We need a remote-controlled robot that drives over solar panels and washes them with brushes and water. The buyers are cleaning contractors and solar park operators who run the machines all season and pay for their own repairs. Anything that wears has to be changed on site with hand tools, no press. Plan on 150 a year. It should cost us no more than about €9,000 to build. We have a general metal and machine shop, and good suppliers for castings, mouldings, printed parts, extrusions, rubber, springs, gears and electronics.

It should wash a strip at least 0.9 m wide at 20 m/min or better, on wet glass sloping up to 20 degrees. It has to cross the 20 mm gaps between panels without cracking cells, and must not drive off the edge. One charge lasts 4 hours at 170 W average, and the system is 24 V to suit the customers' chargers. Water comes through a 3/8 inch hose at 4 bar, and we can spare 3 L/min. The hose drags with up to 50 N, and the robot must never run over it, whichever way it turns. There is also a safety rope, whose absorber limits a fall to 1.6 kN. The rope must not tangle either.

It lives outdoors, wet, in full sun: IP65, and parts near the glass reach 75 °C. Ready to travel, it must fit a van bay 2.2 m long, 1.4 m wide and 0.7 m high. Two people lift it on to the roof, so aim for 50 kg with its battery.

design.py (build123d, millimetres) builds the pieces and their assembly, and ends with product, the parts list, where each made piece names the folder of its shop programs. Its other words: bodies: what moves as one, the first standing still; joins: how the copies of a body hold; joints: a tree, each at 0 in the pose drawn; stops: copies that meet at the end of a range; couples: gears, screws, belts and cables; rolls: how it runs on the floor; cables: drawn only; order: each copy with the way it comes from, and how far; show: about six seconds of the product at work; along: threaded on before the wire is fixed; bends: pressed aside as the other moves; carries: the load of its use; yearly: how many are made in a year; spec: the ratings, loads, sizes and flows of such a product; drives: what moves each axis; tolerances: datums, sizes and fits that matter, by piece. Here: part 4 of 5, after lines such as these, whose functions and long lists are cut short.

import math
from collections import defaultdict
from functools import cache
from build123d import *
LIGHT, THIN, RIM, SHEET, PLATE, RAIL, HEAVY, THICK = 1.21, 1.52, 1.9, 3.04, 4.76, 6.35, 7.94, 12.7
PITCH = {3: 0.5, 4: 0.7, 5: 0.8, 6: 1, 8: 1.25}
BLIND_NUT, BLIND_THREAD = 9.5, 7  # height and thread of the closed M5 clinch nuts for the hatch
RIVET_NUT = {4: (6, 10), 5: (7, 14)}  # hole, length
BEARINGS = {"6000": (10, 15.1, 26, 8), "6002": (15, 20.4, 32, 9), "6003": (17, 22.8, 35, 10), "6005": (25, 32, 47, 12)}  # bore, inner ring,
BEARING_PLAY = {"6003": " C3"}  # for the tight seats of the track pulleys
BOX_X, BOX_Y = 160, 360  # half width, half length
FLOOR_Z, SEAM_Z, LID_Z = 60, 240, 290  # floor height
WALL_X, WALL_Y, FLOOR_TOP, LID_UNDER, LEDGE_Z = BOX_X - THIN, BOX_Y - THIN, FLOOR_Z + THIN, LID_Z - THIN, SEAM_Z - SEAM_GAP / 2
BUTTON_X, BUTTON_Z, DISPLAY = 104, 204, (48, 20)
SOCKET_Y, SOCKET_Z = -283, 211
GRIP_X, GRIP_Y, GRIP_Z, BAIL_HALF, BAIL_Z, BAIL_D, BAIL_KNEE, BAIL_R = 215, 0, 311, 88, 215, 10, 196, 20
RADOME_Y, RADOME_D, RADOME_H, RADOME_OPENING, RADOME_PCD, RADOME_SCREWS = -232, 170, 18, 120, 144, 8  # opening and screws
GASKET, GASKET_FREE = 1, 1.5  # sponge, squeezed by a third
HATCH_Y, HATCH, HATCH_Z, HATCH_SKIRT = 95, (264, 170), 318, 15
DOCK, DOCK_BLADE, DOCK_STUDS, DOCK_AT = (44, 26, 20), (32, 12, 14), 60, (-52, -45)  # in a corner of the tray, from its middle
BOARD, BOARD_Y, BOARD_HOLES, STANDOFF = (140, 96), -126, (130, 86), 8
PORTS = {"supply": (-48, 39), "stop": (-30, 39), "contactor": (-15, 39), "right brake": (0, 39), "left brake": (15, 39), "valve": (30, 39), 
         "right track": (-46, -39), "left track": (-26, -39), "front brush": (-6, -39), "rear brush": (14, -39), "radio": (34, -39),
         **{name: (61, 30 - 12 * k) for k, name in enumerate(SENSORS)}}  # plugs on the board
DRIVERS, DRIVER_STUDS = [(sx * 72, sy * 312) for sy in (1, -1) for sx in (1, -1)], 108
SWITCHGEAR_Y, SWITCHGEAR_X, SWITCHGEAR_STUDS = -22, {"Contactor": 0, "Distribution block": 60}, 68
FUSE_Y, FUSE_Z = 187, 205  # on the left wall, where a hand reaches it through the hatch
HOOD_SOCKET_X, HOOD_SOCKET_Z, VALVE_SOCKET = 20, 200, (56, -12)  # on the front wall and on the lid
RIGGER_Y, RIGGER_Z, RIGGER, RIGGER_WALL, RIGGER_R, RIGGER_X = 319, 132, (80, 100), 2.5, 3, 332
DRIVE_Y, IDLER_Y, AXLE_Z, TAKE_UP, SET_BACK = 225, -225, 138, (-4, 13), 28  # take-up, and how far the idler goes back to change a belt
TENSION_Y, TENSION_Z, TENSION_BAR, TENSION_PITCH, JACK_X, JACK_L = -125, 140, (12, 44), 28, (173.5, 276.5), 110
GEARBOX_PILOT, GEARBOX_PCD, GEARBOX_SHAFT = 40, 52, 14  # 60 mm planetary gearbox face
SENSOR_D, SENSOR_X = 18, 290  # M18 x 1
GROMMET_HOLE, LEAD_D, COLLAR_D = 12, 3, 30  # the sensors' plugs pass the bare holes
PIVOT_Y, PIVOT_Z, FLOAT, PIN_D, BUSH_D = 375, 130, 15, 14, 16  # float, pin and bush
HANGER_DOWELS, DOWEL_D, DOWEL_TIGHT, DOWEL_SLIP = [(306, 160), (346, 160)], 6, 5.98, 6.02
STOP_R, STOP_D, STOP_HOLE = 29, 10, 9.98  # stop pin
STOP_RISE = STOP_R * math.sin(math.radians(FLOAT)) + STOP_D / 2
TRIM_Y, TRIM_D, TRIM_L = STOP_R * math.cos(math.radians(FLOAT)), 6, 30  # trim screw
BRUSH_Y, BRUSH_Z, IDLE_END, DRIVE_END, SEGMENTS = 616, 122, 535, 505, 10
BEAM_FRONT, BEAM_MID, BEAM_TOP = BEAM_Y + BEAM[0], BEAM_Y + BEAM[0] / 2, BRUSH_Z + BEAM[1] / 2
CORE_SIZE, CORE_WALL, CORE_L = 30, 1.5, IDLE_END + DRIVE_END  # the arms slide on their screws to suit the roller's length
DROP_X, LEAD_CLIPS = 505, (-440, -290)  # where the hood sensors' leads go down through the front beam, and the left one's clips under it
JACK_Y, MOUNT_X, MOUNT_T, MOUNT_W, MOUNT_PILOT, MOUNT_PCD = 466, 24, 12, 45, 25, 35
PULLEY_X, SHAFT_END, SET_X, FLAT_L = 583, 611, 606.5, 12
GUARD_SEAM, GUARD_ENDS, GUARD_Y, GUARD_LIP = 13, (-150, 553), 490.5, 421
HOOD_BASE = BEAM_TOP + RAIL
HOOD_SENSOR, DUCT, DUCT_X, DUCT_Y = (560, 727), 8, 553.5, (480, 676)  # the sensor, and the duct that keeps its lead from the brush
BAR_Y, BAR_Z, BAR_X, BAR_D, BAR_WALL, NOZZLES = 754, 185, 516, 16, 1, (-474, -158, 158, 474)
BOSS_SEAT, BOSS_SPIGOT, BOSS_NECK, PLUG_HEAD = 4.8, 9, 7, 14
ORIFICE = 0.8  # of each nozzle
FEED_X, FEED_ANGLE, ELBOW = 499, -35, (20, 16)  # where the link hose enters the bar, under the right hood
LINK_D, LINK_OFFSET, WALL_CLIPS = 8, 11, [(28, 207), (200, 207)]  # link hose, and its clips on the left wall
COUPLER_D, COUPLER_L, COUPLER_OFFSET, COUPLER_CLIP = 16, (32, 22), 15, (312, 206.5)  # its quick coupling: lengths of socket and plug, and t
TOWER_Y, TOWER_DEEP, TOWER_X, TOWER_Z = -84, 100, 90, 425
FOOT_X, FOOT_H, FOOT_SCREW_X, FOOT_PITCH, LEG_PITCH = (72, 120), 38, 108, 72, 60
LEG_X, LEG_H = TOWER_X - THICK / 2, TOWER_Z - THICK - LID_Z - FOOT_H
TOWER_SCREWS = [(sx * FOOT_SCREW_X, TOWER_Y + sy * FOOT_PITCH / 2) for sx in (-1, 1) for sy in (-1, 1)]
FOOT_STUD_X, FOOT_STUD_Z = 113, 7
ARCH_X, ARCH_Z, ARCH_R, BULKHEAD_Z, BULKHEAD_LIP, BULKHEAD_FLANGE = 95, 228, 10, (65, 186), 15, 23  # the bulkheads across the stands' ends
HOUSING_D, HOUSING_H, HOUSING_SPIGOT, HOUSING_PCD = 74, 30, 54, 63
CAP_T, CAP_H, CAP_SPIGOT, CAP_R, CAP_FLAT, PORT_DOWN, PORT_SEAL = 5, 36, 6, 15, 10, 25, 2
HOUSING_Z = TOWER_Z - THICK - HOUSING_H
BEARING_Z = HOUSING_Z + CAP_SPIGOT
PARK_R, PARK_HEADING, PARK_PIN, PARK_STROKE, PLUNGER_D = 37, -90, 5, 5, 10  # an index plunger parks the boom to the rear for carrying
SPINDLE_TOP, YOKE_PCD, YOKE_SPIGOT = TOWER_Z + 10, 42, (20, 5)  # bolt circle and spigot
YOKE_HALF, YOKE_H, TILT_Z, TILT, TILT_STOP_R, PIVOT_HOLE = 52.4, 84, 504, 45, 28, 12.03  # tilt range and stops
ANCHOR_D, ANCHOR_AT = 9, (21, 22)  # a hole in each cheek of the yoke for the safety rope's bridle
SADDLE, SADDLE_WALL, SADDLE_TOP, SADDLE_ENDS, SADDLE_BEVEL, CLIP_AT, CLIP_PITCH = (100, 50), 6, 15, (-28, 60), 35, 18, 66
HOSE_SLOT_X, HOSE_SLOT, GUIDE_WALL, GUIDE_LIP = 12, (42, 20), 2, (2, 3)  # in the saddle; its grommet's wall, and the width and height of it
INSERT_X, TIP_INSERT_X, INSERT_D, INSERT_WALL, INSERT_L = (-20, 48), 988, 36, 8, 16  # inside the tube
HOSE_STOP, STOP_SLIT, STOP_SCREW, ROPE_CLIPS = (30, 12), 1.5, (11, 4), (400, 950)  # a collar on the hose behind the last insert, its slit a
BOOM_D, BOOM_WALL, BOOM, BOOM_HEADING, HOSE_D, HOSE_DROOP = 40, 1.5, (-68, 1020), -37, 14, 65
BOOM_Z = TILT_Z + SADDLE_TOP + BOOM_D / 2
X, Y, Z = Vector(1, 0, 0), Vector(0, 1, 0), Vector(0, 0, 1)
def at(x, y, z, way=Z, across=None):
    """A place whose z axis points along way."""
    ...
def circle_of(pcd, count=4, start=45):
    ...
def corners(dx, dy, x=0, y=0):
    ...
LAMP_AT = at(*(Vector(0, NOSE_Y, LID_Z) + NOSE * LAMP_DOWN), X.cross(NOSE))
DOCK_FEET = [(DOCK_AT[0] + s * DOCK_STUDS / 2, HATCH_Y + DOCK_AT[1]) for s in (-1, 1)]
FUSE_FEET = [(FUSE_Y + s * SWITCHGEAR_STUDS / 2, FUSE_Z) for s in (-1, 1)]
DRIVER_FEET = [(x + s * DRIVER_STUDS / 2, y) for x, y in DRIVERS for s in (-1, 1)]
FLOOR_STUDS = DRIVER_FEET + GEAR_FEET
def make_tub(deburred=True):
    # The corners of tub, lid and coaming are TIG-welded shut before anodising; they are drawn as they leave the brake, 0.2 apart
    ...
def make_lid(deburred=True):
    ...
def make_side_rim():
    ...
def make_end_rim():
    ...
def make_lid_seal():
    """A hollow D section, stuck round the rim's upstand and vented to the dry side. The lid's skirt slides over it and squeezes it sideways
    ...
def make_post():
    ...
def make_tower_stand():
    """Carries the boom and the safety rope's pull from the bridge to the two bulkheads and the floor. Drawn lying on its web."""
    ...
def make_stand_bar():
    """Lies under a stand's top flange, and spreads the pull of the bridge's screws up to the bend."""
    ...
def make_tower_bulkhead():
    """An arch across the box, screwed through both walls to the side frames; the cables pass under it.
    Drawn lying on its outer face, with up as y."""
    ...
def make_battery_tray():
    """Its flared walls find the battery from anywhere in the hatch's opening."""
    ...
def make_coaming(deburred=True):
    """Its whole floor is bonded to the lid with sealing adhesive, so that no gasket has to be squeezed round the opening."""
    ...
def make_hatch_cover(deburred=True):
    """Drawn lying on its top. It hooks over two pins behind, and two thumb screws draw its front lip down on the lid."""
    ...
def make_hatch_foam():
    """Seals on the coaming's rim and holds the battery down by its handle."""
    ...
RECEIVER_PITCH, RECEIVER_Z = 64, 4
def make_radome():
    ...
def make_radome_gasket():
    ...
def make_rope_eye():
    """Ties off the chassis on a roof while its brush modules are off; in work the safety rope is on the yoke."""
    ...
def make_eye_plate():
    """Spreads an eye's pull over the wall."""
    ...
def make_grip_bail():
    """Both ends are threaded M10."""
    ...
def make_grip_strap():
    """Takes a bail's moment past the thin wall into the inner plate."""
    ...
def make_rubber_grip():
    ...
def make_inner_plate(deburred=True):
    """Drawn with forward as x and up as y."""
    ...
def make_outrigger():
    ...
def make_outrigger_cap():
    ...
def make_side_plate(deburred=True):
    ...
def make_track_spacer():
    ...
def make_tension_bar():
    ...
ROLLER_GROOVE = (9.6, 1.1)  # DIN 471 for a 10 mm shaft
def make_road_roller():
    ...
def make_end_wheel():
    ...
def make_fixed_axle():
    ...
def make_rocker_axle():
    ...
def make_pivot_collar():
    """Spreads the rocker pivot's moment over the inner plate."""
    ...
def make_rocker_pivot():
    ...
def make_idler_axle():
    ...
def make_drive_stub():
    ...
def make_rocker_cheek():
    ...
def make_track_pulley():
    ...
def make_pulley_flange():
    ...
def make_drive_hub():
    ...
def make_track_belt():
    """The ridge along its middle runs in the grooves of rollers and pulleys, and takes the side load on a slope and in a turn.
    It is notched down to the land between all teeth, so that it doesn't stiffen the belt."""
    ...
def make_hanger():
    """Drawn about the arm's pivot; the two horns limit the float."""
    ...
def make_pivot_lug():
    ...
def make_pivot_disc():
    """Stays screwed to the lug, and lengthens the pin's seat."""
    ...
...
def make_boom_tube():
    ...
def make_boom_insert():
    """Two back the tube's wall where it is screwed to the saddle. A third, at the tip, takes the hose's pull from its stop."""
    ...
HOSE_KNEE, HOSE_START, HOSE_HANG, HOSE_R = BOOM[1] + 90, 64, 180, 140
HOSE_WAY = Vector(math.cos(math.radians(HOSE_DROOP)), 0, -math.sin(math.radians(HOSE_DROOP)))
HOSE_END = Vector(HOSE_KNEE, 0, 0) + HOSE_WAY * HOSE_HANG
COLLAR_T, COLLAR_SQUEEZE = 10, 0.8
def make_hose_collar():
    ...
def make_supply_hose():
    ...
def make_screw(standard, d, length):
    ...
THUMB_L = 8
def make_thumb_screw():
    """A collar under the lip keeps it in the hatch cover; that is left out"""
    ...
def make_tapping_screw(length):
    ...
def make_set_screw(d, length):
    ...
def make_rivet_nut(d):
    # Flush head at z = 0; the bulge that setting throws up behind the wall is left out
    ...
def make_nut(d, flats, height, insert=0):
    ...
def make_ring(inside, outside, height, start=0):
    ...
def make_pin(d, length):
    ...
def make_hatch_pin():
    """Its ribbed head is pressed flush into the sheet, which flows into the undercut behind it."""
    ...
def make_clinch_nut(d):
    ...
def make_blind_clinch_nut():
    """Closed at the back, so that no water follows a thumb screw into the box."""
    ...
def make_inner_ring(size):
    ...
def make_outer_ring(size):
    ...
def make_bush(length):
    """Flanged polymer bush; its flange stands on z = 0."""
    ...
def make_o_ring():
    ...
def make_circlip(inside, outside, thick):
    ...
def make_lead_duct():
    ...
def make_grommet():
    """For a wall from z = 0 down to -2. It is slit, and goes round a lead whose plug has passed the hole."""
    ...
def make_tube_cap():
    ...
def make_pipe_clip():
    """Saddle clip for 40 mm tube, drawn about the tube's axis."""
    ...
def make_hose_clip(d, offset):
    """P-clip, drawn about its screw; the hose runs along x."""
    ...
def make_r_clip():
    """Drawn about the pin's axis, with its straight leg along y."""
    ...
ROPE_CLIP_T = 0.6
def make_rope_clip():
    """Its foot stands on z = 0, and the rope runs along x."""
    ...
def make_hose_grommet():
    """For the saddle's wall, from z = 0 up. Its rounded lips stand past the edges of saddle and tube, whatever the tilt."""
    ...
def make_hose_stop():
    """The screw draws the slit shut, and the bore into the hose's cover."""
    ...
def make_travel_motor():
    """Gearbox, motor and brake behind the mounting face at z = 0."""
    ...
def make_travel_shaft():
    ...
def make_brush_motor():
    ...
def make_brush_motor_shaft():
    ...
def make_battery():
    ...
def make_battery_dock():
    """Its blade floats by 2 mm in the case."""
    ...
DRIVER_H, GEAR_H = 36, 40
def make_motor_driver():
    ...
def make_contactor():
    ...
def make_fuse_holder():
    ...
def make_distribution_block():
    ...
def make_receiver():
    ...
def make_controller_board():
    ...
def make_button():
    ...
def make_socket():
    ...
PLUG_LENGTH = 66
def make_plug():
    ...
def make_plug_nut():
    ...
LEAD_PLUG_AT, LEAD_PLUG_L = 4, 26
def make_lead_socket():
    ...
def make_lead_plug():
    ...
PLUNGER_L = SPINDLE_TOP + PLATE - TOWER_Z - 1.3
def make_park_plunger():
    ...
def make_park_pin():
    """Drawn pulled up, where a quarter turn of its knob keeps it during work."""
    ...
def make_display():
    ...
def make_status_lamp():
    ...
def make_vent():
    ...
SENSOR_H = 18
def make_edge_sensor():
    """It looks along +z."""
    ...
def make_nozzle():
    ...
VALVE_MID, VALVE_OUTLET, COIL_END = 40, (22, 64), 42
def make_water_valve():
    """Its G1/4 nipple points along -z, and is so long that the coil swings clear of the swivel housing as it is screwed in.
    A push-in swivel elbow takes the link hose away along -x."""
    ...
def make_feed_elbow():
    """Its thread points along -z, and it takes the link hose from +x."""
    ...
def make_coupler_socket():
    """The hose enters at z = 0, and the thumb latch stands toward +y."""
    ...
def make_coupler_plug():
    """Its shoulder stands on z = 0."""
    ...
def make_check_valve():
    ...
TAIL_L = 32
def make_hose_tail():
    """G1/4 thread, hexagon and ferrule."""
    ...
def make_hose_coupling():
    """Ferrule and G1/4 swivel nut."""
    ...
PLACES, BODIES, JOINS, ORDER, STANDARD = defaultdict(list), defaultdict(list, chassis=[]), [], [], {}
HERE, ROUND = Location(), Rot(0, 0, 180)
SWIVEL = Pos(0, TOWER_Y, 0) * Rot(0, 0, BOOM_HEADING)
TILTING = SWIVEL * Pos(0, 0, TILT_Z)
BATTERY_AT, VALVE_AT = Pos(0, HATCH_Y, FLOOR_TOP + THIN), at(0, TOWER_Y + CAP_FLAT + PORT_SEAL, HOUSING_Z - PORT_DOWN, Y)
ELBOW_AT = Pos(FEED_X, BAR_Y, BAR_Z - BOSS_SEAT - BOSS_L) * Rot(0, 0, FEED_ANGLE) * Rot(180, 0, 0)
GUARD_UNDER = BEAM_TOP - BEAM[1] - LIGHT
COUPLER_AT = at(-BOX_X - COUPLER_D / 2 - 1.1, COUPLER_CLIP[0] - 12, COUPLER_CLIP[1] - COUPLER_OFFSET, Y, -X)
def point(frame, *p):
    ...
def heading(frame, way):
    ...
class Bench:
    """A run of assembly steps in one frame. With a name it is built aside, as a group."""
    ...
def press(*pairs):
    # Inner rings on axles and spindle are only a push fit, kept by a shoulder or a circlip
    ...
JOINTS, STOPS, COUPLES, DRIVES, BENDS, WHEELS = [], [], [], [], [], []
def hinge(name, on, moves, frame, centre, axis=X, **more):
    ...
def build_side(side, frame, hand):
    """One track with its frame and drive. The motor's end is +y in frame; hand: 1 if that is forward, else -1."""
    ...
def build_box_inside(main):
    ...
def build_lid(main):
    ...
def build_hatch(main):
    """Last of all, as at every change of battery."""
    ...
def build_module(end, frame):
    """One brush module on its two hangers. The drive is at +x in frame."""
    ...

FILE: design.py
def build_tower(main):
    bridge, swivel = Bench("bridge", Pos(0, TOWER_Y, 0)), Bench("swivel", Pos(0, TOWER_Y, 0))
    turn = Rot(0, 0, BOOM_HEADING)
    housing = swivel.fit("Swivel housing", Pos(0, 0, HOUSING_Z))
    # A tubular anvil backs the upper inner ring through the open lower seat as the spindle goes in.
    # The lower bearing follows under a ram that bears on both its rings, with the spindle's flange and the housing's shoulder in a stepped nest.
    upper = swivel.bearing("6005", Pos(0, 0, TOWER_Z - 12), Z, "swivel", "chassis")
    spindle = swivel.fit("Spindle", turn * Pos(0, 0, SPINDLE_Z), travel=70, body="swivel")
    lower = swivel.bearing("6005", Pos(0, 0, BEARING_Z), -Z, "swivel", "chassis", 40)
    press(*[pair for inner, outer in (upper, lower) for pair in ((inner, spindle), (outer, housing))])
    swivel.fit("Circlip", Pos(0, 0, BEARING_Z - 1.2), body="swivel", in_place="opened")
    bridge.fit("Bridge top", Pos(0, 0, TOWER_Z - THICK))
    bridge.mount(swivel, -Z, 40)  # the spindle's flange passes the hole for the housing's spigot
    bridge.standard("O-ring", "ORING 9x1.5", Pos(0, 0, SPINDLE_Z + RING_GROOVE[1] + 1), body="swivel", in_place="opened")
    bridge.fit("Union cap", Location((0, 0, HOUSING_Z - CAP_H), 90), way=-Z)
    bridge.screw("Cap", 5, 45, *[at(u, v, HOUSING_Z - CAP_T, -Z) for u, v in circle_of(HOUSING_PCD)])
    valve = Bench("valve", VALVE_AT)
    valve.fit("Water valve", HERE)
    valve.fit("Bonded seal", at(0, 0, 0, -Z), travel=12)
    bridge.mount(valve, Y, 12)
    for frame in (HERE, ROUND):
        bridge.fit("Bridge leg", frame * at(LEG_X, 0, LID_Z + FOOT_H + LEG_H / 2, X), way=-Z)
        bridge.screw("Button", 6, 25, *[frame * Pos(LEG_X, s * LEG_PITCH / 2, TOWER_Z) for s in (-1, 1)])
        bridge.fit("Bridge foot", frame * Pos(FOOT_MID, 0, LID_Z), way=-Z)
        bridge.screw("Cap", 5, 16, *[frame * at(LEG_X, s * LEG_PITCH / 2, LID_Z + FOOT_H - FOOT_ROOF, -Z) for s in (-1, 1)], travel=50)
        bridge.screw("Button", 4, 6, *[frame * at(FOOT_STUD_X, s * TOWER_DEEP / 2, LID_Z + FOOT_STUD_Z, Y * s) for s in (-1, 1)])
    main.mount(bridge, Z, 50)
    main.fit("Lead plug", Pos(*VALVE_SOCKET, LID_Z + LEAD_PLUG_AT), travel=12)
    main.screw("Cap", 5, 50, *[Pos(x, y, LID_Z + FOOT_H) for x, y in TOWER_SCREWS])

    head, boom = Bench(None, SWIVEL, "swivel"), Bench("boom", TILTING, "boom")
    yoke = head.fit("Yoke", Pos(0, 0, SPINDLE_TOP))
    head.screw("Button", 5, 12, *[Pos(u, v, SPINDLE_TOP + PLATE) for u, v in circle_of(YOKE_PCD)])
    plunger = [head.copy(piece, Pos(0, PARK_R, SPINDLE_TOP + PLATE), body) for piece, body in (("Park plunger", "swivel"), ("Park pin", "park pin"))]
    head.step(plunger, Z, 20)
    head.fit("Hose tail", Pos(0, 0, SPINDLE_Z + SPINDLE_L))  # it is crimped to the hose, and screwed in as the boom comes down
    tilt, pins = Bench(None, TILTING, "boom"), [at(x, s * SADDLE[0] / 2, z, Y * s) for s in (1, -1) for x, z in ((0, 0), STOP_PIN)]
    sleeves = [tilt.fit("Tilt sleeve", place, way=-Plane(place).z_dir, travel=12) for place in pins]
    axis = Pos(0, 0, BOOM_Z - TILT_Z)
    below, insert = (lambda x: axis * at(x, 0, -BOOM_D / 2, -Z)), (lambda x: axis * at(x, 0, (INSERT_D - BOOM_D) / 2 + BOOM_WALL, X, -Z))
    line, seat_on = Bench("supply hose", TILTING, "boom"), Bench("saddle", TILTING, "boom")
    tube = boom.fit("Boom tube", axis)
    boom.rivet_nut(4, tube, *map(below, ROPE_CLIPS))
    collars = [boom.fit("Hose collar", axis * at(HOSE_START + 4, 0, 0, X), way=-X, travel=170, join=(tube, "press"))]
    hose = line.fit("Supply hose", axis)
    line.fit("Hose coupling", axis * at(*(HOSE_END + HOSE_WAY), HOSE_WAY, Y), join=(hose, "crimp"))
    collars.append(line.fit("Hose collar", axis * at(BOOM[1] - 2 * COLLAR_T, 0, 0, X), way=-X, travel=BOOM[1], join=(tube, "press")))
    line.fit("Boom insert", insert(TIP_INSERT_X), way=-X, travel=BOOM[1])
    stop_at = axis * at(TIP_INSERT_X - INSERT_L / 2, 0, 0, -X, Z)
    line.fit("Hose stop", stop_at, travel=BOOM[1], join=(hose, "clamp"))
    line.screw("Cap", 4, 12, stop_at * at(*STOP_SCREW, HOSE_STOP[1] / 2, Y))
    boom.mount(line, X, BOOM[1])
    JOINS.extend([hose, collar, "press"] for collar in collars)
    boom.screw("Button", 6, 10, below(TIP_INSERT_X))
    boom.fit("Rope clip", *map(below, ROPE_CLIPS))
    boom.screw("Button", 4, 10, *[below(x) * Pos(0, 0, ROPE_CLIP_T) for x in ROPE_CLIPS], travel=24)
    boom.fit("Boom insert", *map(insert, INSERT_X[::-1]), way=-X, travel=130)
    saddle = seat_on.fit("Saddle", at(0, 0, SADDLE_TOP, -Z))
    seat_on.fit("Hose grommet", Pos(HOSE_SLOT_X, 0, SADDLE_TOP - SADDLE_WALL), travel=14, join=(saddle, "snap"))
    boom.mount(seat_on, -Z, 30)
    boom.screw("Button", 6, 16, *[at(x, 0, SADDLE_TOP - SADDLE_WALL, -Z) for x in INSERT_X])
    boom.fit("Tube cap", axis * at(BOOM[0], 0, 0, -X), join=(tube, "press"))
    boom.fit("Pipe clip", axis * Pos(CLIP_AT, 0, 0), travel=50, join=(tube, "clamp"))
    boom.screw("Cap", 6, 16, *[Pos(CLIP_AT, s * CLIP_PITCH / 2, SADDLE_TOP + 2) for s in (-1, 1)])
    boom.lock_nut(6, *[at(CLIP_AT, s * CLIP_PITCH / 2, SADDLE_TOP - SADDLE_WALL, -Z) for s in (-1, 1)])
    head.mount(boom, Z, 70)
    for place in pins:
        tilt.screw("Button", 8, 25, place * Pos(0, 0, SLEEVE_L))
        tilt.lock_nut(8, place * at(0, 0, -SADDLE_WALL, -Z), path=[heading(TILTING, Plane(place).z_dir * -14), heading(TILTING, X * -50)])  # by the saddle's open back
    hinge("boom swivel", "chassis", "swivel", SWIVEL, (0, 0, TOWER_Z), Z)
    hinge("park pin", "swivel", "park pin", SWIVEL, (0, PARK_R, SPINDLE_TOP), Z, type="slide", range=[-PARK_STROKE, 0], holds_by=plunger, after={"boom swivel": PARK_HEADING - BOOM_HEADING})
    hinge("boom tilt", "swivel", "boom", TILTING, (0, 0, 0), heading(TILTING, -Y), range=[0, TILT], holds_by="load")  # it rests level on its stop, and the hose lifts it
    STOPS.extend({"joint": "boom tilt", "at": angle, "between": [sleeves[-1], yoke]} for angle in (0, TILT))


def build_robot():
    # Every face, screw and nut that closes a hole in tub or lid is bedded in flange sealant
    main = Bench()
    tub = main.fit("Tub", HERE)
    main.fit("Battery tray", Pos(0, HATCH_Y, FLOOR_TOP), travel=200, join=(tub, "weld"))  # spot welds
    main.standard("Clinch stud", "STUD M4x12", *[Pos(x, y, FLOOR_Z) for x, y in FLOOR_STUDS + DOCK_FEET], way=-Z, join=(tub, "press"))
    main.standard("Clinch stud", "STUD M4x12", *[at(-WALL_X, y, z, -X) for y, z in WALL_CLIPS + [COUPLER_CLIP]], way=X, join=(tub, "press"))
    main.standard("Clinch stud", "STUD M4x12", *[at(-BOX_X, y, z, X) for y, z in FUSE_FEET], way=-X, join=(tub, "press"))
    main.standard("Standoff", "STANDOFF M3x8", *[Pos(x, y, FLOOR_Z) for x, y in corners(*BOARD_HOLES, 0, BOARD_Y)], way=-Z, join=(tub, "press"))
    main.fit("Motor driver", *[Pos(x, y, FLOOR_TOP) for x, y in DRIVERS], travel=200)
    main.fit("Battery dock", BATTERY_AT * Pos(*DOCK_AT), travel=200)
    main.lock_nut(4, *[Pos(x, y, FLOOR_TOP + 3) for x, y in DRIVER_FEET], *[Pos(x, y, FLOOR_TOP + THIN + 3) for x, y in DOCK_FEET])
    build_side("right", HERE, 1)
    build_side("left", ROUND, -1)
    build_box_inside(main)
    build_lid(main)
    build_module("front", HERE)
    build_module("rear", ROUND)
    build_tower(main)
    build_hatch(main)


def copies(piece, shape):
    return [place * shape for place in PLACES[piece]]


if __name__ == "__main__":
    build_robot()
    assembly = Compound(children=[
        *copies("Tub", make_tub()),  # Tub
        *copies("Battery tray", make_battery_tray()),  # Battery tray
        *copies("Motor driver", make_motor_driver()),  # Motor driver
        *copies("Fuse holder", make_fuse_holder()),  # Fuse holder
        *copies("Contactor", make_contactor()),  # Contactor
        *copies("Distribution block", make_distribution_block()),  # Distribution block
        *copies("Inner plate", make_inner_plate()),  # Inner plate
        *copies("Outrigger", make_outrigger()),  # Outrigger
        *copies("Outrigger cap", make_outrigger_cap()),  # Outrigger cap
        *copies("Rivet nut M5", make_rivet_nut(5)),  # Rivet nut M5
        *copies("Edge sensor", make_edge_sensor()),  # Edge sensor
        *copies("Pivot collar", make_pivot_collar()),  # Pivot collar
        *copies("Rocker cheek", make_rocker_cheek()),  # Rocker cheek
        *copies("Rocker bush", make_bush(4.7)),  # Rocker bush
        *copies("Rocker pivot", make_rocker_pivot()),  # Rocker pivot
        *copies("Road roller", make_road_roller()),  # Road roller
        *copies("End wheel", make_end_wheel()),  # End wheel
        *copies("Rocker axle", make_rocker_axle()),  # Rocker axle
        *copies("Roller circlip", make_circlip(ROLLER_GROOVE[0], 14, 1)),  # Roller circlip
        *copies("Large washer M6", make_ring(6.4, 18, 1.6)),  # Large washer M6
        *copies("Fixed axle", make_fixed_axle()),  # Fixed axle
        *copies("Track spacer", make_track_spacer()),  # Track spacer
        *copies("Tension bar", make_tension_bar()),  # Tension bar
        *copies("Grip strap", make_grip_strap()),  # Grip strap
        *copies("Travel gearmotor", make_travel_motor()),  # Travel gearmotor
        *copies("Travel gearmotor shaft", make_travel_shaft()),  # Travel gearmotor shaft
        *copies("Track pulley", make_track_pulley()),  # Track pulley
        *copies("Pulley flange", make_pulley_flange()),  # Pulley flange
        *copies("Drive stub", make_drive_stub()),  # Drive stub
        *copies("Drive hub", make_drive_hub()),  # Drive hub
        *copies("Idler axle", make_idler_axle()),  # Idler axle
        *copies("Jack screw, thread lock", make_screw("ISO4762", 6, JACK_L)),  # Jack screw, thread lock
        *copies("Track belt", make_track_belt()),  # Track belt
        *copies("Side plate", make_side_plate()),  # Side plate
        *copies("Eye plate", make_eye_plate()),  # Eye plate
        *copies("Rope eye", make_rope_eye()),  # Rope eye
        *copies("Hose clip", make_hose_clip(LINK_D, LINK_OFFSET)),  # Hose clip
        *copies("Membrane vent", make_vent()),  # Membrane vent
        *copies("Power button", make_button()),  # Power button
        *copies("Panel nut", make_nut(22, 26, 4)),  # Panel nut
        *copies("Stop button", make_button()),  # Stop button
        *copies("Charge display", make_display()),  # Charge display
        *copies("Grommet", make_grommet()),  # Grommet
        *copies("Brush socket", make_socket()),  # Brush socket
        *copies("Grip bail", make_grip_bail()),  # Grip bail
        *copies("Rubber grip", make_rubber_grip()),  # Rubber grip
        *copies("Controller board", make_controller_board()),  # Controller board
        *copies("Post", make_post()),  # Post
        *copies("Tower stand", make_tower_stand()),  # Tower stand
        *copies("Tower bulkhead", make_tower_bulkhead()),  # Tower bulkhead
        *copies("Stand bar", make_stand_bar()),  # Stand bar
        *copies("Side rim", make_side_rim()),  # Side rim
        *copies("End rim", make_end_rim()),  # End rim
        *copies("Lid seal", make_lid_seal()),  # Lid seal
        *copies("Radome", make_radome()),  # Radome
        *copies("Radio receiver", make_receiver()),  # Radio receiver
        *copies("Lid", make_lid()),  # Lid
        *copies("Status lamp", make_status_lamp()),  # Status lamp
        *copies("Radome gasket", make_radome_gasket()),  # Radome gasket
        *copies("Bridge deck", make_bridge_deck()),  # Bridge deck
        *copies("Coaming", make_coaming()),  # Coaming
        *copies("Blind clinch nut", make_blind_clinch_nut()),  # Blind clinch nut
        *copies("Battery", make_battery()),  # Battery
        *copies("Battery dock", make_battery_dock()),  # Battery dock
        *copies("Hatch cover", make_hatch_cover()),  # Hatch cover
        *copies("Hatch foam", make_hatch_foam()),  # Hatch foam
        *copies("Hatch pin", make_hatch_pin()),  # Hatch pin
        *copies("Thumb screw", make_thumb_screw()),  # Thumb screw
        *copies("Lead socket", make_lead_socket()),  # Lead socket
        *copies("Lead plug", make_lead_plug()),  # Lead plug
        *copies("Front brush beam", make_front_brush_beam()),  # Front brush beam
        *copies("Brush beam", make_brush_beam()),  # Brush beam
        *copies("Rivet nut M4", make_rivet_nut(4)),  # Rivet nut M4
        *copies("Hanger", make_hanger()),  # Hanger
        *copies("Pivot bush", make_bush(12)),  # Pivot bush
        *copies("Pivot lug", make_pivot_lug()),  # Pivot lug
        *copies("Corner plug", make_corner_plug()),  # Corner plug
        *copies("Bow handle", make_bow_handle()),  # Bow handle
        *copies("Motor mount", make_motor_mount()),  # Motor mount
        *copies("Brush gearmotor", make_brush_motor()),  # Brush gearmotor

        *copies("Brush gearmotor shaft", make_brush_motor_shaft()),  # Brush gearmotor shaft
        *copies("Jackshaft", make_jackshaft()),  # Jackshaft
        *copies("Motor coupling", make_motor_coupling()),  # Motor coupling
        *copies("Pulley shaft", make_pulley_shaft()),  # Pulley shaft
        *copies("Shaft guard", make_shaft_guard()),  # Shaft guard
        *copies("Motor guard", make_motor_guard()),  # Motor guard
        *copies("Drive arm", make_drive_arm()),  # Drive arm
        *copies("Brush core", make_brush_core()),  # Brush core
        *copies("Driven brush stub", make_driven_brush_stub()),  # Driven brush stub
        *copies("Brush segment", make_brush_segment()),  # Brush segment
        *copies("Idle brush stub", make_idle_brush_stub()),  # Idle brush stub
        *copies("Brush collar", make_brush_collar()),  # Brush collar
        *copies("Bearing block", make_bearing_block()),  # Bearing block
        *copies("Idle arm", make_idle_arm()),  # Idle arm
        *copies("Cover plate", make_cover_plate()),  # Cover plate
        *copies("Short spacer", make_short_spacer()),  # Short spacer
        *copies("Brush pulley", make_brush_pulley()),  # Brush pulley
        *copies("Long spacer", make_long_spacer()),  # Long spacer
        *copies("Brush belt", make_brush_belt()),  # Brush belt
        *copies("Belt cover", make_belt_cover()),  # Belt cover
        *copies("Spray bar", make_spray_bar()),  # Spray bar
        *copies("Bar plug", make_bar_plug()),  # Bar plug
        *copies("Inlet stub", make_inlet_stub()),  # Inlet stub
        *copies("Nozzle boss", make_nozzle_boss()),  # Nozzle boss
        *copies("Check valve", make_check_valve()),  # Check valve
        *copies("Fan nozzle", make_nozzle()),  # Fan nozzle
        *copies("Feed elbow", make_feed_elbow()),  # Feed elbow
        *copies("Hood plate", make_hood_plate()),  # Hood plate
        *copies("Lead duct", make_lead_duct()),  # Lead duct
        *copies("Right hood", make_right_hood()),  # Right hood
        *copies("Left hood", make_left_hood()),  # Left hood
        *copies("Pivot disc", make_pivot_disc()),  # Pivot disc
        *copies("Pivot pin", make_pivot_pin()),  # Pivot pin
        *copies("R-clip", make_r_clip()),  # R-clip
        *copies("Coupler socket", make_coupler_socket()),  # Coupler socket
        *copies("Coupler plug", make_coupler_plug()),  # Coupler plug
        *copies("Coupler clip", make_hose_clip(COUPLER_D, COUPLER_OFFSET)),  # Coupler clip
        *copies("Brush plug", make_plug()),  # Brush plug
        *copies("Brush plug nut", make_plug_nut()),  # Brush plug nut
        *copies("Swivel housing", make_swivel_housing()),  # Swivel housing
        *copies("Bridge top", make_bridge_top()),  # Bridge top
        *copies("Spindle", make_spindle()),  # Spindle
        *copies("Circlip", make_circlip(CLIP_GROOVE[0], 30, 1.2)),  # Circlip
        *copies("Union cap", make_union_cap()),  # Union cap
        *copies("Water valve", make_water_valve()),  # Water valve
        *copies("Bonded seal", make_ring(13.7, 20.6, PORT_SEAL)),  # Bonded seal
        *copies("Bridge leg", make_bridge_leg()),  # Bridge leg
        *copies("Bridge foot", make_bridge_foot()),  # Bridge foot
        *copies("Yoke", make_yoke()),  # Yoke
        *copies("Park plunger", make_park_plunger()),  # Park plunger
        *copies("Park pin", make_park_pin()),  # Park pin
        *copies("Hose tail", make_hose_tail()),  # Hose tail
        *copies("Tilt sleeve", make_tilt_sleeve()),  # Tilt sleeve
        *copies("Boom tube", make_boom_tube()),  # Boom tube
        *copies("Hose collar", make_hose_collar()),  # Hose collar
        *copies("Supply hose", make_supply_hose()),  # Supply hose
        *copies("Hose coupling", make_hose_coupling()),  # Hose coupling
        *copies("Boom insert", make_boom_insert()),  # Boom insert
        *copies("Saddle", make_saddle()),  # Saddle
        *copies("Hose grommet", make_hose_grommet()),  # Hose grommet
        *copies("Hose stop", make_hose_stop()),  # Hose stop
        *copies("Rope clip", make_rope_clip()),  # Rope clip
        *copies("Tube cap", make_tube_cap()),  # Tube cap
        *copies("Pipe clip", make_pipe_clip()),  # Pipe clip
        *copies("Bearing 6000 inner ring", make_inner_ring("6000")),  # Bearing 6000 inner ring
        *copies("Bearing 6000 outer ring", make_outer_ring("6000")),  # Bearing 6000 outer ring
        *copies("Bearing 6002 inner ring", make_inner_ring("6002")),  # Bearing 6002 inner ring
        *copies("Bearing 6002 outer ring", make_outer_ring("6002")),  # Bearing 6002 outer ring
        *copies("Bearing 6003 inner ring", make_inner_ring("6003")),  # Bearing 6003 inner ring
        *copies("Bearing 6003 outer ring", make_outer_ring("6003")),  # Bearing 6003 outer ring
        *copies("Bearing 6005 inner ring", make_inner_ring("6005")),  # Bearing 6005 inner ring
        *copies("Bearing 6005 outer ring", make_outer_ring("6005")),  # Bearing 6005 outer ring
        *copies("Button screw M3x6, thread lock", make_screw("ISO7380", 3, 6)),  # Button screw M3x6, thread lock
        *copies("Button screw M4x6, thread lock", make_screw("ISO7380", 4, 6)),  # Button screw M4x6, thread lock
        *copies("Button screw M4x10, thread lock", make_screw("ISO7380", 4, 10)),  # Button screw M4x10, thread lock
        *copies("Button screw M5x10, thread lock", make_screw("ISO7380", 5, 10)),  # Button screw M5x10, thread lock
        *copies("Button screw M5x12, thread lock", make_screw("ISO7380", 5, 12)),  # Button screw M5x12, thread lock
        *copies("Button screw M5x16, thread lock", make_screw("ISO7380", 5, 16)),  # Button screw M5x16, thread lock
        *copies("Button screw M5x20, thread lock", make_screw("ISO7380", 5, 20)),  # Button screw M5x20, thread lock
        *copies("Button screw M6x10, thread lock", make_screw("ISO7380", 6, 10)),  # Button screw M6x10, thread lock
        *copies("Button screw M6x12, thread lock", make_screw("ISO7380", 6, 12)),  # Button screw M6x12, thread lock
        *copies("Button screw M6x14, thread lock", make_screw("ISO7380", 6, 14)),  # Button screw M6x14, thread lock
        *copies("Button screw M6x16, thread lock", make_screw("ISO7380", 6, 16)),  # Button screw M6x16, thread lock
        *copies("Button screw M6x20, thread lock", make_screw("ISO7380", 6, 20)),  # Button screw M6x20, thread lock
        *copies("Button screw M6x25, thread lock", make_screw("ISO7380", 6, 25)),  # Button screw M6x25, thread lock
        *copies("Button screw M6x40, thread lock", make_screw("ISO7380", 6, 40)),  # Button screw M6x40, thread lock
        *copies("Button screw M8x20, thread lock", make_screw("ISO7380", 8, 20)),  # Button screw M8x20, thread lock
        *copies("Button screw M8x25, thread lock", make_screw("ISO7380", 8, 25)),  # Button screw M8x25, thread lock
        *copies("Cap screw M4x10, thread lock", make_screw("ISO4762", 4, 10)),  # Cap screw M4x10, thread lock
        *copies("Cap screw M4x12, thread lock", make_screw("ISO4762", 4, 12)),  # Cap screw M4x12, thread lock
        *copies("Cap screw M4x20, thread lock", make_screw("ISO4762", 4, 20)),  # Cap screw M4x20, thread lock
        *copies("Cap screw M4x8, thread lock", make_screw("ISO4762", 4, 8)),  # Cap screw M4x8, thread lock
        *copies("Cap screw M5x12, thread lock", make_screw("ISO4762", 5, 12)),  # Cap screw M5x12, thread lock
        *copies("Cap screw M5x16, thread lock", make_screw("ISO4762", 5, 16)),  # Cap screw M5x16, thread lock
        *copies("Cap screw M5x20, thread lock", make_screw("ISO4762", 5, 20)),  # Cap screw M5x20, thread lock
        *copies("Cap screw M5x45, thread lock", make_screw("ISO4762", 5, 45)),  # Cap screw M5x45, thread lock
        *copies("Cap screw M5x50, thread lock", make_screw("ISO4762", 5, 50)),  # Cap screw M5x50, thread lock
        *copies("Cap screw M6x12, thread lock", make_screw("ISO4762", 6, 12)),  # Cap screw M6x12, thread lock
        *copies("Cap screw M6x16, thread lock", make_screw("ISO4762", 6, 16)),  # Cap screw M6x16, thread lock
        *copies("Cap screw M6x20, thread lock", make_screw("ISO4762", 6, 20)),  # Cap screw M6x20, thread lock
        *copies("Cap screw M6x35, thread lock", make_screw("ISO4762", 6, 35)),  # Cap screw M6x35, thread lock
        *copies("Cap screw M8x20, thread lock", make_screw("ISO4762", 8, 20)),  # Cap screw M8x20, thread lock
        *copies("Clinch nut M4", make_clinch_nut(4)),  # Clinch nut M4
        *copies("Clinch nut M5", make_clinch_nut(5)),  # Clinch nut M5
        *copies("Clinch stud", make_pin(4, 12)),  # Clinch stud
        *copies("Core pin", make_pin(4, CORE_SIZE)),  # Core pin
        *copies("Cross pin", make_pin(4, 20)),  # Cross pin
        *copies("Hanger dowel", make_pin(DOWEL_D, 20)),  # Hanger dowel
        *copies("Lock nut M10", make_nut(10, 16, 8.4, 3)),  # Lock nut M10
        *copies("Lock nut M4", make_nut(4, 7, 3.2, 1.8)),  # Lock nut M4
        *copies("Lock nut M6", make_nut(6, 10, 5.2, 1.8)),  # Lock nut M6
        *copies("Lock nut M8", make_nut(8, 13, 6.8, 2.4)),  # Lock nut M8
        *copies("Nut M10", make_nut(10, 16, 8.4)),  # Nut M10
        *copies("O-ring", make_o_ring()),  # O-ring
        *copies("Set screw M4x6, thread lock", make_set_screw(4, 6)),  # Set screw M4x6, thread lock
        *copies("Set screw M5x8, thread lock", make_set_screw(5, 8)),  # Set screw M5x8, thread lock
        *copies("Standoff", make_ring(3, 4.2, STANDOFF)),  # Standoff
        *copies("Stop pin", make_pin(STOP_D, 24)),  # Stop pin
        *copies("Tapping screw 4.2x13", make_tapping_screw(13)),  # Tapping screw 4.2x13
        *copies("Thin nut M12", make_nut(12, 18, 6)),  # Thin nut M12
        *copies("Thin nut M6", make_nut(6, 10, 3)),  # Thin nut M6
        *copies("Trim screw", make_set_screw(TRIM_D, TRIM_L)),  # Trim screw
        *copies("Washer M8", make_ring(8.4, 16, 1.6)),  # Washer M8
    ])


# ================================================================ the product
def made(material, finish, *names):
    return {name: {"folder": name.lower().replace(" ", "_"), "material": material, "finish": finish} for name in names}


def thread(male, d, pitch, start, end):
    return {"male": male, "d": d, "pitch": pitch, "from": list(start), "to": list(end)}


def bought(name, finish, grams, *threads, **more):
    return {"bought": name, "finish": finish, "grams": grams, **({"threads": list(threads)} if threads else {}), **more}


def lead(d, *corners, finish="black rubber"):
    """A cable through corners, each rounded to 3.6 diameters; a corner is (x, y, z) or (x, y, z, body)."""
    points = [(Vector(*c[:3]), c[3] if len(c) > 3 else "chassis") for c in corners]
    through, ways = [], [(b[0] - a[0]).normalized() for a, b in zip(points, points[1:])]
    mark = lambda body, p, way: through.append([body, [round(v, 1) for v in p], [round(v, 3) for v in way]])
    mark(points[0][1], points[0][0], ways[0])
    for (p, body), a, b in zip(points[1:], ways, ways[1:]):
        cut = 3.6 * d * math.tan(math.radians(a.get_angle(b)) / 2)
        mark(body, p - a * cut, a)
        mark(body, p + b * cut, b)
    mark(points[-1][1], points[-1][0], ways[-1])
    return {"d": d, "finish": finish, "through": through}


def port(name):
    return (PORTS[name][0], BOARD_Y + PORTS[name][1], FLOOR_Z + STANDOFF + 9)


def over(d, a, b, z, *by):
    """From one upright terminal to another at height z, by way of the places (x, y)."""
    return lead(d, a, (*a[:2], z), *[(*p, z) for p in by], (*b[:2], z), b)


def past_battery(lane, *ends):
    """Places under the front bulkhead's arch, and on along a lane beside the battery to each of the ends."""
    arch = math.copysign(ARCH_X - 20, lane)
    return [(arch, -44), (arch, -14), (lane, 12), *[(lane, y) for y in ends]]


def link_hoses():
    """One from the valve down the left wall to the quick coupling. One from there past the arm's pivot, under the front beam and beside the brush to the bar."""
    arm, wall, (x, y, z), (_, beside, height) = "front arm", -BOX_X - LINK_D / 2 - 1.1, point(ELBOW_AT, ELBOW[0] + 19, 0, ELBOW[1]), point(VALVE_AT, 0, 0, VALVE_OUTLET[1])
    clipped, under = WALL_CLIPS[0][1] - LINK_OFFSET, (BEAM_MID + LINK_OFFSET, GUARD_UNDER - LINK_D / 2 - 1.1)
    (lane, start, level), end = point(COUPLER_AT, 0, 0, 0), point(COUPLER_AT, 0, 0, sum(COUPLER_L))
    ways = ([(-VALVE_OUTLET[0], beside, height), (-45, beside, height), (-100, beside, LID_Z + 23), (wall, beside, LID_Z + 23), (wall, beside, clipped), (wall, 222, clipped), (lane, 262, level - 2), (lane, 286, level - 2), (lane, start, level)],
            [end, (lane, 392, level), (lane, 380, under[1], arm), (lane, *under, arm), (x, *under, arm), (x, 655, under[1], arm), (x, y, z, arm), (*point(ELBOW_AT, ELBOW[0], 0, ELBOW[1]), arm)])
    return [lead(LINK_D, *way, finish="#d9dad6 plastic") for way in ways]


def turned_round(*corners):
    return [(-c[0], -c[1], *c[2:]) for c in corners]


GEAR_TOP, DRIVER_TOP = FLOOR_TOP + GEAR_H, FLOOR_TOP + DRIVER_H
CONTACTOR_X, BLOCK_X = SWITCHGEAR_X.values()
FUSE_X, FUSE_END = 27 - WALL_X, FUSE_Y - 25
DOCK_X, DOCK_Y, DOCK_Z = point(BATTERY_AT * Pos(*DOCK_AT), 0, -DOCK[1] / 2, 14)
(DRIVER_X, DRIVER_Y), MOTOR_PLUG = DRIVERS[0], (WALL_X - 125, DRIVE_Y, AXLE_Z + 41)
TRAVEL_LEAD = [(DRIVER_X - 28, DRIVER_Y, DRIVER_TOP), (DRIVER_X - 28, DRIVER_Y, 212), (MOTOR_PLUG[0] + 6, DRIVE_Y + 6, 212), (MOTOR_PLUG[0] + 6, DRIVE_Y + 6, MOTOR_PLUG[2])]
SOCKET_LEAD = [(28 - DRIVER_X, DRIVER_Y, DRIVER_TOP), (28 - DRIVER_X, DRIVER_Y, SOCKET_Z), (-90, -SOCKET_Y, SOCKET_Z), (18 - BOX_X, -SOCKET_Y, SOCKET_Z)]
PLUG_END, MOTOR_END, COIL_Y = BOX_X + PLUG_LENGTH + 6, MOUNT_X - 148, point(VALVE_AT, 0, 0, VALVE_MID)[1]


def hood_lead(s):
    """Through its duct, straight down through the beam, along under it in clips or tied to the link hose, and past the arm's pivot to its plug."""
    (x, y), duct, beside, low = HOOD_SENSOR, HOOD_BASE + DUCT / 2, BEAM_MID + LINK_OFFSET, GUARD_UNDER - 12
    under = [(DROP_X, BEAM_MID, low), (DROP_X - 40, beside - 3, low)] if s > 0 else [(DROP_X, BEAM_MID, low), (DROP_X - 24, beside, low + 8.4), (250, beside, low + 8.4), (210, beside - 3, low)]
    way = [(x, y, BEAM_TOP + SENSOR_H), (x, y, 184), (DUCT_X, y - 20, 184), (DUCT_X, DUCT_Y[1] + 8, duct), (DUCT_X, DUCT_Y[0] - 12, duct), (DROP_X + 20, BEAM_MID + 12, 176), (DROP_X, BEAM_MID, 176),
           *under, (HOOD_SOCKET_X, beside - 3, low), (HOOD_SOCKET_X, PIVOT_Y + 12, low)]
    plug = BOX_Y + LEAD_PLUG_AT + LEAD_PLUG_L
    return lead(LEAD_D, *[(s * p[0], *p[1:], "front arm") for p in way], *[(s * HOOD_SOCKET_X, *p) for p in ((PIVOT_Y + 12, PIVOT_Z), (plug + 15, HOOD_SOCKET_Z), (plug, HOOD_SOCKET_Z))])


def forward_lead(name, z, *end):
    """From a port under the front arch, and along the right wall at height z."""
    return lead(LEAD_D, port(name), (*port(name)[:2], z), *[(*p, z) for p in past_battery(134)], *end)


def into_outrigger(x, y):
    """x, y: its side and its end, as 1 or -1."""
    return (x * 124, y * RIGGER_Y, RIGGER_Z), (x * SENSOR_X, y * RIGGER_Y, RIGGER_Z), (x * SENSOR_X, y * RIGGER_Y, RIGGER_Z - RIGGER[1] / 2 + SENSOR_H)


def free_loop(d, *marks, finish="black rubber"):
    return {"d": d, "finish": finish, "through": [list(m) for m in marks]}


# Supply rails
#   24 V battery, 30 Ah, 60 A: 80 A dock, 10 mm2 -> 60 A fuse -> 80 A contactor -> distribution block with four 15 A breakers -> 2.5 mm2 pairs -> four drivers; minus goes straight to the block.
#     Each driver takes 5 A rated and limits itself to 12 A, so the peak is 4 x 12 + 2 = 50 A. The breakers reset themselves.
#   24 V control, 2 A: 3 A fuse -> power button -> board, and back to the block. The stop button starts a ramp of 0.4 s. It also releases a delay relay on the board, which 0.6 s later cuts the contactor's coil and both brakes, and so sets the brakes.
#   5 V logic, 0.5 A: regulator on the board -> controller, radio receiver, six edge sensors.
# Each travel motor takes phases and Hall lines from its driver by one lead, and its brake by another from the board. Each brush motor takes them through a socket and plug.
# On the board, supply, stop button, contactor, brakes, valve, lamp and display each have a keyed header of their own series, so that no lead fits a port with another pin-out.
# The board reads the battery and the stop button on two analogue inputs. It sets each driver by PWM and direction, and switches the status lamp and, through a socket on the lid, the water valve.
# The four edge sensors in the outriggers, 79 mm over the glass and 93 mm beyond the end wheels, plug into the board and stop the tracks on a ramp of 0.25 s, within 71 mm from full speed.
# The two under the hoods plug into the front wall and only slow the robot to a creep, on the ramp of 0.4 s that all other stops use, so that the brush washes up to the edge. In reverse it runs at half speed.
CABLES = [
    lead(7, (DOCK_X - 10, DOCK_Y, DOCK_Z), (DOCK_X - 10, 6, DOCK_Z), (DOCK_X - 10, 6, 140), (FUSE_X, 6, FUSE_Z - 9), (FUSE_X, FUSE_END, FUSE_Z - 9)),
    lead(7, (FUSE_X, FUSE_END, FUSE_Z + 9), (FUSE_X, SWITCHGEAR_Y + 14, FUSE_Z + 9), (CONTACTOR_X - 11, SWITCHGEAR_Y + 14, FUSE_Z + 9), (CONTACTOR_X - 11, SWITCHGEAR_Y + 14, GEAR_TOP)),
    lead(7, (CONTACTOR_X + 2, SWITCHGEAR_Y + 12, GEAR_TOP), (CONTACTOR_X + 2, SWITCHGEAR_Y + 12, 130), (BLOCK_X - 4, SWITCHGEAR_Y + 12, 130), (BLOCK_X - 4, SWITCHGEAR_Y + 12, GEAR_TOP)),
    lead(7, (DOCK_X + 10, DOCK_Y, DOCK_Z), (DOCK_X + 10, 8, DOCK_Z), (DOCK_X + 10, 8, 150), (BLOCK_X - 14, SWITCHGEAR_Y + 21, 150), (BLOCK_X - 14, SWITCHGEAR_Y + 21, GEAR_TOP)),
    over(3, (BLOCK_X - 12, SWITCHGEAR_Y - 20, GEAR_TOP), (port("supply")[0] - 3, *port("supply")[1:]), 142),
    over(6, (BLOCK_X + 10, SWITCHGEAR_Y + 16, GEAR_TOP), (DRIVER_X + 24, DRIVER_Y, DRIVER_TOP), 186, (140, SWITCHGEAR_Y + 16), (140, DRIVER_Y)),
    over(6, (BLOCK_X + 10, SWITCHGEAR_Y + 4, GEAR_TOP), (-DRIVER_X - 24, DRIVER_Y, DRIVER_TOP), 178, (-140, SWITCHGEAR_Y + 10), (-140, DRIVER_Y)),
    over(6, (BLOCK_X + 10, SWITCHGEAR_Y - 8, GEAR_TOP), (DRIVER_X + 24, -DRIVER_Y, DRIVER_TOP), 178),
    over(6, (BLOCK_X - 4, SWITCHGEAR_Y - 8, GEAR_TOP), (-DRIVER_X - 24, -DRIVER_Y, DRIVER_TOP), 176, (-80, -110)),
    *[lead(6, *way) for way in (TRAVEL_LEAD, turned_round(*TRAVEL_LEAD), SOCKET_LEAD, turned_round(*SOCKET_LEAD))],
    over(3, port("right track"), (DRIVER_X, DRIVER_Y, DRIVER_TOP), 196, *past_battery(146, DRIVER_Y)),
    over(3, port("front brush"), (-DRIVER_X, DRIVER_Y, DRIVER_TOP), 184, *past_battery(-146, DRIVER_Y)),
    over(3, port("left track"), (-DRIVER_X, -DRIVER_Y, DRIVER_TOP), 188),
    over(3, port("rear brush"), (DRIVER_X, -DRIVER_Y, DRIVER_TOP), 184),
    over(3, port("right brake"), (MOTOR_PLUG[0] - 4, DRIVE_Y - 8, MOTOR_PLUG[2]), 202, *past_battery(130, DRIVE_Y - 8)),
    over(3, port("left brake"), (4 - MOTOR_PLUG[0], 8 - DRIVE_Y, MOTOR_PLUG[2]), 206),
    over(3, port("contactor"), (CONTACTOR_X, SWITCHGEAR_Y - 15, GEAR_TOP), 120),
    lead(3, (-138, FUSE_Y, FUSE_Z + 17), (-138, FUSE_Y, 234), (-138, 20, 234), (-80, -4, 222), (-80, -170, 222), (-BUTTON_X - 3, -290, BUTTON_Z), (-BUTTON_X - 3, 34 - BOX_Y, BUTTON_Z)),
    lead(3, port("supply"), (*port("supply")[:2], 214), (-BUTTON_X + 3, -290, BUTTON_Z), (-BUTTON_X + 3, 34 - BOX_Y, BUTTON_Z)),
    lead(3, port("stop"), (*port("stop")[:2], 222), (BUTTON_X, -300, BUTTON_Z), (BUTTON_X, 34 - BOX_Y, BUTTON_Z)),
    lead(3, port("display"), (*port("display")[:2], 218), (0, -300, BUTTON_Z), (0, 16 - BOX_Y, BUTTON_Z)),
    over(3, port("radio"), (0, RADOME_Y, LID_Z + GASKET + RECEIVER_Z - 16), 240),
    lead(3, port("valve"), (*port("valve")[:2], 219), (*VALVE_SOCKET, 219), (*VALVE_SOCKET, LID_Z - 10)),
    lead(3, (*VALVE_SOCKET, LID_Z + LEAD_PLUG_AT + LEAD_PLUG_L), (*VALVE_SOCKET, HOUSING_Z - PORT_DOWN - 24), (COIL_END + 20, COIL_Y, HOUSING_Z - PORT_DOWN), (COIL_END, COIL_Y, HOUSING_Z - PORT_DOWN)),
    forward_lead("lamp", 212, (134, 232, 232), (134, 280, 232), tuple(point(LAMP_AT, 0, 0, -40)), tuple(point(LAMP_AT, 0, 0, -9))),
    *[forward_lead(name, z, (134, y, z), (s * HOOD_SOCKET_X, y, z), (s * HOOD_SOCKET_X, BOX_Y - 26, HOOD_SOCKET_Z), (s * HOOD_SOCKET_X, BOX_Y - 10, HOOD_SOCKET_Z))
      for s, name, y, z in ((1, "right hood", 264, 220), (-1, "left hood", 256, 224))],
    forward_lead("right front", 208, (134, 290, 208), *into_outrigger(1, 1)),
    forward_lead("left front", 216, (134, 248, 216), (-124, 248, 216), *into_outrigger(-1, 1)),
    *[lead(LEAD_D, port(name), (*port(name)[:2], z), (s * 124, -270, z), *into_outrigger(s, -1)) for s, name, z in ((1, "right rear", 150), (-1, "left rear", 200))],
    hood_lead(1), hood_lead(-1),
    free_loop(8, ("chassis", [PLUG_END, SOCKET_Y, SOCKET_Z], [1, 0, 0]), ("chassis", [295, -345, 196], [0, -1, -0.1]), ("rear arm", [252, -440, 172], [-0.8, -0.5, -0.25]), ("rear arm", [-GUARD_ENDS[0] + 4, -JACK_Y, BRUSH_Z + 4], [-1, 0, -0.2]), ("rear arm", [-MOTOR_END, -JACK_Y, BRUSH_Z], [-1, 0, 0])),
    free_loop(8, ("chassis", [-PLUG_END, -SOCKET_Y, SOCKET_Z], [-1, 0, 0]), ("chassis", [-325, 350, 205], [-0.1, 1, 0.2]), ("front arm", [-265, 428, 262], [1, 0.2, 0.1]), ("front arm", [-175, 450, 215], [0.2, 0.1, -1]), ("front arm", [-186, JACK_Y, 155], [0, 0, -1]), ("front arm", [GUARD_ENDS[0], JACK_Y, BRUSH_Z], [1, 0, 0]), ("front arm", [MOTOR_END, JACK_Y, BRUSH_Z], [1, 0, 0])),
    *link_hoses(),
    free_loop(HOSE_D, ("swivel", point(SWIVEL, 0, 0, SPINDLE_Z + SPINDLE_L + TAIL_L), [0, 0, 1]), ("swivel", point(SWIVEL, 0, 0, BOOM_Z - 46), [0, 0, 1]), ("boom", point(SWIVEL, 46, 0, BOOM_Z), heading(SWIVEL, X)), ("boom", point(SWIVEL, HOSE_START, 0, BOOM_Z), heading(SWIVEL, X)), finish="#e6e4dc plastic"),
]

# Water runs through supply hose, spindle, union cap, valve, link hoses and spray bar to four nozzles, 2.4 L/min in all.
FLOWS = [
    {"of": "water", "bar": 4, "in": [0, TOWER_Y, SPINDLE_Z + SPINDLE_L + TAIL_L - 2], "out": point(VALVE_AT, 2 - VALVE_OUTLET[0], 0, VALVE_OUTLET[1]), "bore": 5},
    {"of": "water", "bar": 4, "in": point(ELBOW_AT, ELBOW[0] - 2, 0, ELBOW[1]), "out": point(Pos(0, BAR_Y, BAR_Z) * NOZZLE_SEATS[0], 0, 0, BOSS_SEAT + BOSS_L + 9), "bore": ORIFICE},
]

# The hose's pull on the boom's tip, and half of the robot's weight on each grip.
# It is rated for slopes up to 20 degrees; with that pull, and braking downhill in 0.25 s, it would tip at 26.
# The safety rope runs from a bridle on the yoke through two clips under the boom, and leaves with the hose beyond the brushes.
# In a fall it pulls out of the clips, along the glass or, hanging, 70 degrees up; its energy absorber tears out at 1.6 kN, three times the weight.
# The low rope eyes hold only the parked chassis, while its brush modules are off.
LOADS = [
    {"on": "Boom tube-1", "newtons": 50, "way": [0, 0, -1], "at": point(SWIVEL, BOOM[1], 0, BOOM_Z)},
    *[{"on": f"Grip bail-{k}", "newtons": 270, "way": [0, 0, 1], "at": [s * GRIP_X, GRIP_Y, GRIP_Z]} for k, s in ((1, 1), (2, -1))],
    *[{"on": "Yoke-1", "newtons": 1600, "way": heading(SWIVEL * Rot(0, -rise, 0), X), "at": point(SWIVEL, ANCHOR_AT[0], 0, SPINDLE_TOP + ANCHOR_AT[1])} for rise in (0, 70)],
    *[{"on": f"Rope eye-{k}", "newtons": 270, "way": [0, -1, 0]} for k in (1, 2)],
]

TRAVEL_MOTOR = "brushless DC motor 24 V 100 W with planetary gearbox 32:1, 9 N m and 94 rpm at its output, 60 mm frame, Hall encoder, spring brake 0.5 N m, lip seal on its output shaft, IP65"
BRUSH_MOTOR = "brushless DC motor 24 V 100 W 3500 rpm, geared 10:1, 42 mm, keyed 8 mm shaft, Hall encoder, IP65"
PLUNGER = "index plunger M10 x 1 with rest position, 5 mm pin"
COUPLER = "quick coupling DN 5 with thumb latch and push-in ends for 8 mm tube, 8 bar"
PLUG = "round plug M22, 12 poles, 15 A, IP67"
M22 = thread(True, 22, 1, (0, 0, 0), (0, 0, -18))

product = {
    "name": "Tracked solar panel cleaning robot",
    "yearly": 150,
    "pieces": {
        **made("aluminium 5052-H32", "aluminium", "Tub", "Lid", "Battery tray", "Coaming", "Hatch cover", "Shaft guard", "Motor guard", "Cover plate", "Yoke", "Tower stand", "Tower bulkhead"),
        **made("aluminium 6061-T6", "aluminium", "Post", "Inner plate", "Outrigger", "Outrigger cap", "Side plate", "Track spacer", "Tension bar", "Rocker cheek", "Track pulley", "Pulley flange",
               "Drive hub", "Pivot lug", "Brush beam", "Front brush beam", "Corner plug", "Idle arm", "Drive arm", "Bearing block", "Motor mount", "Motor coupling", "Jackshaft", "Short spacer", "Long spacer", "Brush core",
               "Hood plate", "Bridge foot", "Bridge leg", "Bridge top", "Bridge deck", "Swivel housing", "Saddle", "Boom insert", "Grip strap", "Eye plate", "Pivot collar", "Pivot disc", "Stand bar"),
        "Hanger": {"folder": "hanger", "material": "aluminium 6061-T6", "finish": "aluminium", "threads": [thread(False, TRIM_D, PITCH[TRIM_D], (TRIM_Y, -26, THICK / 2), (TRIM_Y, -STOP_RISE - 1.5, THICK / 2))]},
        **made("aluminium 6061-T6", "#c4c8cb paint", "Boom tube"),
        **made("aluminium 6063-T6", "aluminium", "Side rim", "End rim"),
        **made("aluminium 6061-T4", "aluminium", "Bow handle"),
        **made("aluminium 7075-T6", "aluminium", "Idle brush stub", "Driven brush stub", "Brush collar", "Pulley shaft", "Rocker pivot", "Rocker axle", "Idler axle"),
        **made("stainless steel 303", "stainless steel", "Fixed axle", "Drive stub", "Pivot pin", "Spindle", "Union cap", "Tilt sleeve"),
        **made("stainless steel 304", "stainless steel", "Rope eye", "Grip bail", "Spray bar", "Bar plug", "Nozzle boss", "Inlet stub"),
        **made("acetal (POM)", "black plastic", "Road roller", "End wheel"),
        **made("PA6-GF30", "#26272b plastic", "Right hood", "Left hood", "Belt cover"),
        **made("PA12", "#d4d7db paint", "Radome"),
        **made("rubber EPDM", "black rubber", "Hose collar"),
        **made("foam", "black foam", "Hatch foam", "Radome gasket"),  # closed-cell EPDM sponge
        **{f"Bearing {size} {ring} ring": {"bought": f"stainless ball bearing {size}-2RS{BEARING_PLAY.get(size, '')}, {d} x {outside} x {width}", "finish": "stainless steel", "material": "stainless steel 420"}
           for size, (d, _, outside, width) in BEARINGS.items() for ring in ("inner", "outer")},
        **{piece: {"bought": size, **({"finish": "stainless steel", "material": "stainless steel 304"} if size.startswith(("ISO", "TAP", "CLI", "STU", "STA")) else {})} for piece, size in STANDARD.items()},
        "Travel gearmotor": bought(TRAVEL_MOTOR, "black paint", 1900, *[thread(False, 5, 0.8, (u, v, 0), (u, v, -12)) for u, v in circle_of(GEARBOX_PCD)]),
        "Travel gearmotor shaft": bought(TRAVEL_MOTOR, "steel", 80),
        "Brush gearmotor": bought(BRUSH_MOTOR, "black paint", 900, *[thread(False, 4, 0.7, (u, v, 0), (u, v, -10)) for u, v in circle_of(MOUNT_PCD)]),
        "Brush gearmotor shaft": bought(BRUSH_MOTOR, "steel", 20),
        "Track belt": bought("endless timing belt T10 1350 x 80 with notched K13 guide ridge and 3 mm rubber grip cover", "#3c3e42 rubber", 870, material="rubber"),
        "Brush belt": bought("timing belt HTD 420-5M-15", "black rubber", 25, material="rubber"),
        "Brush pulley": bought("timing pulley HTD 24-5M-15, bore 15", "aluminium", 55, thread(False, 5, 0.8, (14, 0, SET_X - PULLEY_X), (7.5, 0, SET_X - PULLEY_X)), material="aluminium 6061-T6"),
        "Brush segment": bought("tufted roller brush segment 244 x 103.5, PP hub with 30 mm square bore, nylon 0.25 filament", "#0b0b0c plastic", 190, material="PA6"),
        "Rocker bush": bought("flanged polymer bush 14 x 16 x 5", "dark grey plastic", 1, material="acetal (POM)"),
        "Pivot bush": bought("flanged polymer bush 14 x 16 x 12", "dark grey plastic", 2, material="acetal (POM)"),
        "Large washer M6": bought("washer ISO 7093 M6", "stainless steel", 3, material="stainless steel 304"),
        **{f"Rivet nut M{d}": bought(f"blind rivet nut M{d} x {length}, flush head, knurled", "stainless steel", d - 3, thread(False, d, PITCH[d], (0, 0, 1.4 * d - length), (0, 0, -length)), material="stainless steel 304") for d, (_, length) in RIVET_NUT.items()},
        "Jack screw, thread lock": bought("socket cap screw M6 x 110, threaded up to the head", "stainless steel", 23, thread(True, 6, PITCH[6], (0, 0, -1), (0, 0, -JACK_L)), material="stainless steel 304"),
        "Blind clinch nut": bought("blind self-clinching nut M5", "stainless steel", 3.5, thread(False, 5, PITCH[5], (0, 0, -0.9), (0, 0, BLIND_THREAD)), material="stainless steel 304"),
        "Thumb screw": bought("captive knurled thumb screw M5 x 8, 18 mm head", "nickel", 16, thread(True, 5, PITCH[5], (0, 0, 0), (0, 0, -THUMB_L)), material="brass CW617N"),
        "Hatch pin": bought("flush self-clinching pin 4 x 8", "stainless steel", 0.8, material="stainless steel 304"),
        "Stop pin": bought("hardened dowel pin ISO 8734 10 x 24, stainless", "stainless steel", 15, material="stainless steel 420"),
        "Trim screw": bought("hardened flat-point set screw M6 x 30, stainless", "stainless steel", 5, thread(True, TRIM_D, PITCH[TRIM_D], (0, 0, 0), (0, 0, -TRIM_L)), material="stainless steel 420"),
        "Park plunger": bought(PLUNGER, "stainless steel", 9, thread(True, PLUNGER_D, 1, (0, 0, 0), (0, 0, -PLUNGER_L))),
        "Park pin": bought(PLUNGER, "black plastic", 5),

        "Bonded seal": bought("bonded seal washer G1/4, stainless with NBR lip", "stainless steel", 2, material="stainless steel 304"),
        "Lead duct": bought("self-adhesive cable duct 8 x 8 with clip-on lid", "black plastic", 8, material="PVC"),
        "Roller circlip": bought("circlip DIN 471 10 x 1", "stainless steel", 0.4, material="stainless spring steel 301", flexible=True),
        "Hose clip": bought("P-clip for 8 mm tube, M4", "stainless steel", 3, material="stainless steel 304"),
        "Coupler clip": bought("P-clip for 16 mm tube, M4", "stainless steel", 5, material="stainless steel 304"),
        "Coupler socket": bought(COUPLER, "grey plastic", 9, material="acetal (POM)"),
        "Coupler plug": bought(COUPLER, "grey plastic", 4, material="acetal (POM)"),
        "R-clip": bought("R-clip DIN 11024, 2.5 mm wire, for a 14 mm pin", "stainless steel", 4.5, material="stainless spring steel 301", flexible=True),
        "Rope clip": bought("spring clip for 10 to 12 mm, M4, lets go at about 30 N", "stainless steel", 2.5, material="stainless spring steel 301", flexible=True),
        "Hose grommet": bought(f"oval rubber grommet for a 42 x 20 slot in a {SADDLE_WALL} mm wall", "black rubber", 4, material="rubber EPDM"),
        "Hose stop": bought("slit clamp collar 14 x 30 x 12", "aluminium", 15, thread(False, 4, PITCH[4], (STOP_SCREW[0], -STOP_SLIT / 2, HOSE_STOP[1] / 2), (STOP_SCREW[0], -10, HOSE_STOP[1] / 2)), material="aluminium 6061-T6"),
        "Circlip": bought("circlip DIN 471 25 x 1.2", "stainless steel", 2, material="stainless spring steel 301", flexible=True),
        "Pipe clip": bought("saddle clip for 40 mm tube", "stainless steel", 45, material="stainless steel 304"),
        "Lid seal": bought("self-adhesive hollow D seal 12 x 6, EPDM sponge with 1 mm wall, joined to a ring", "black foam", 22, material="foam"),
        "Grommet": bought("slit rubber grommet for a 12 mm hole and a 3 mm lead", "black rubber", 0.8, material="rubber EPDM"),
        "Tube cap": bought("ribbed end cap for 40 mm tube", "#c4c8cb plastic", 6, material="LDPE"),
        "Rubber grip": bought("flanged rubber grip 34 x 130", "black rubber", 70, material="rubber"),
        "Supply hose": bought("braided PVC water hose 3/8 inch, 20 bar", "#e6e4dc plastic", 125, material="PVC", tube=HOSE_D),
        "Hose coupling": bought("crimp hose coupling with G1/4 swivel nut", "nickel", 40, material="brass CW617N"),
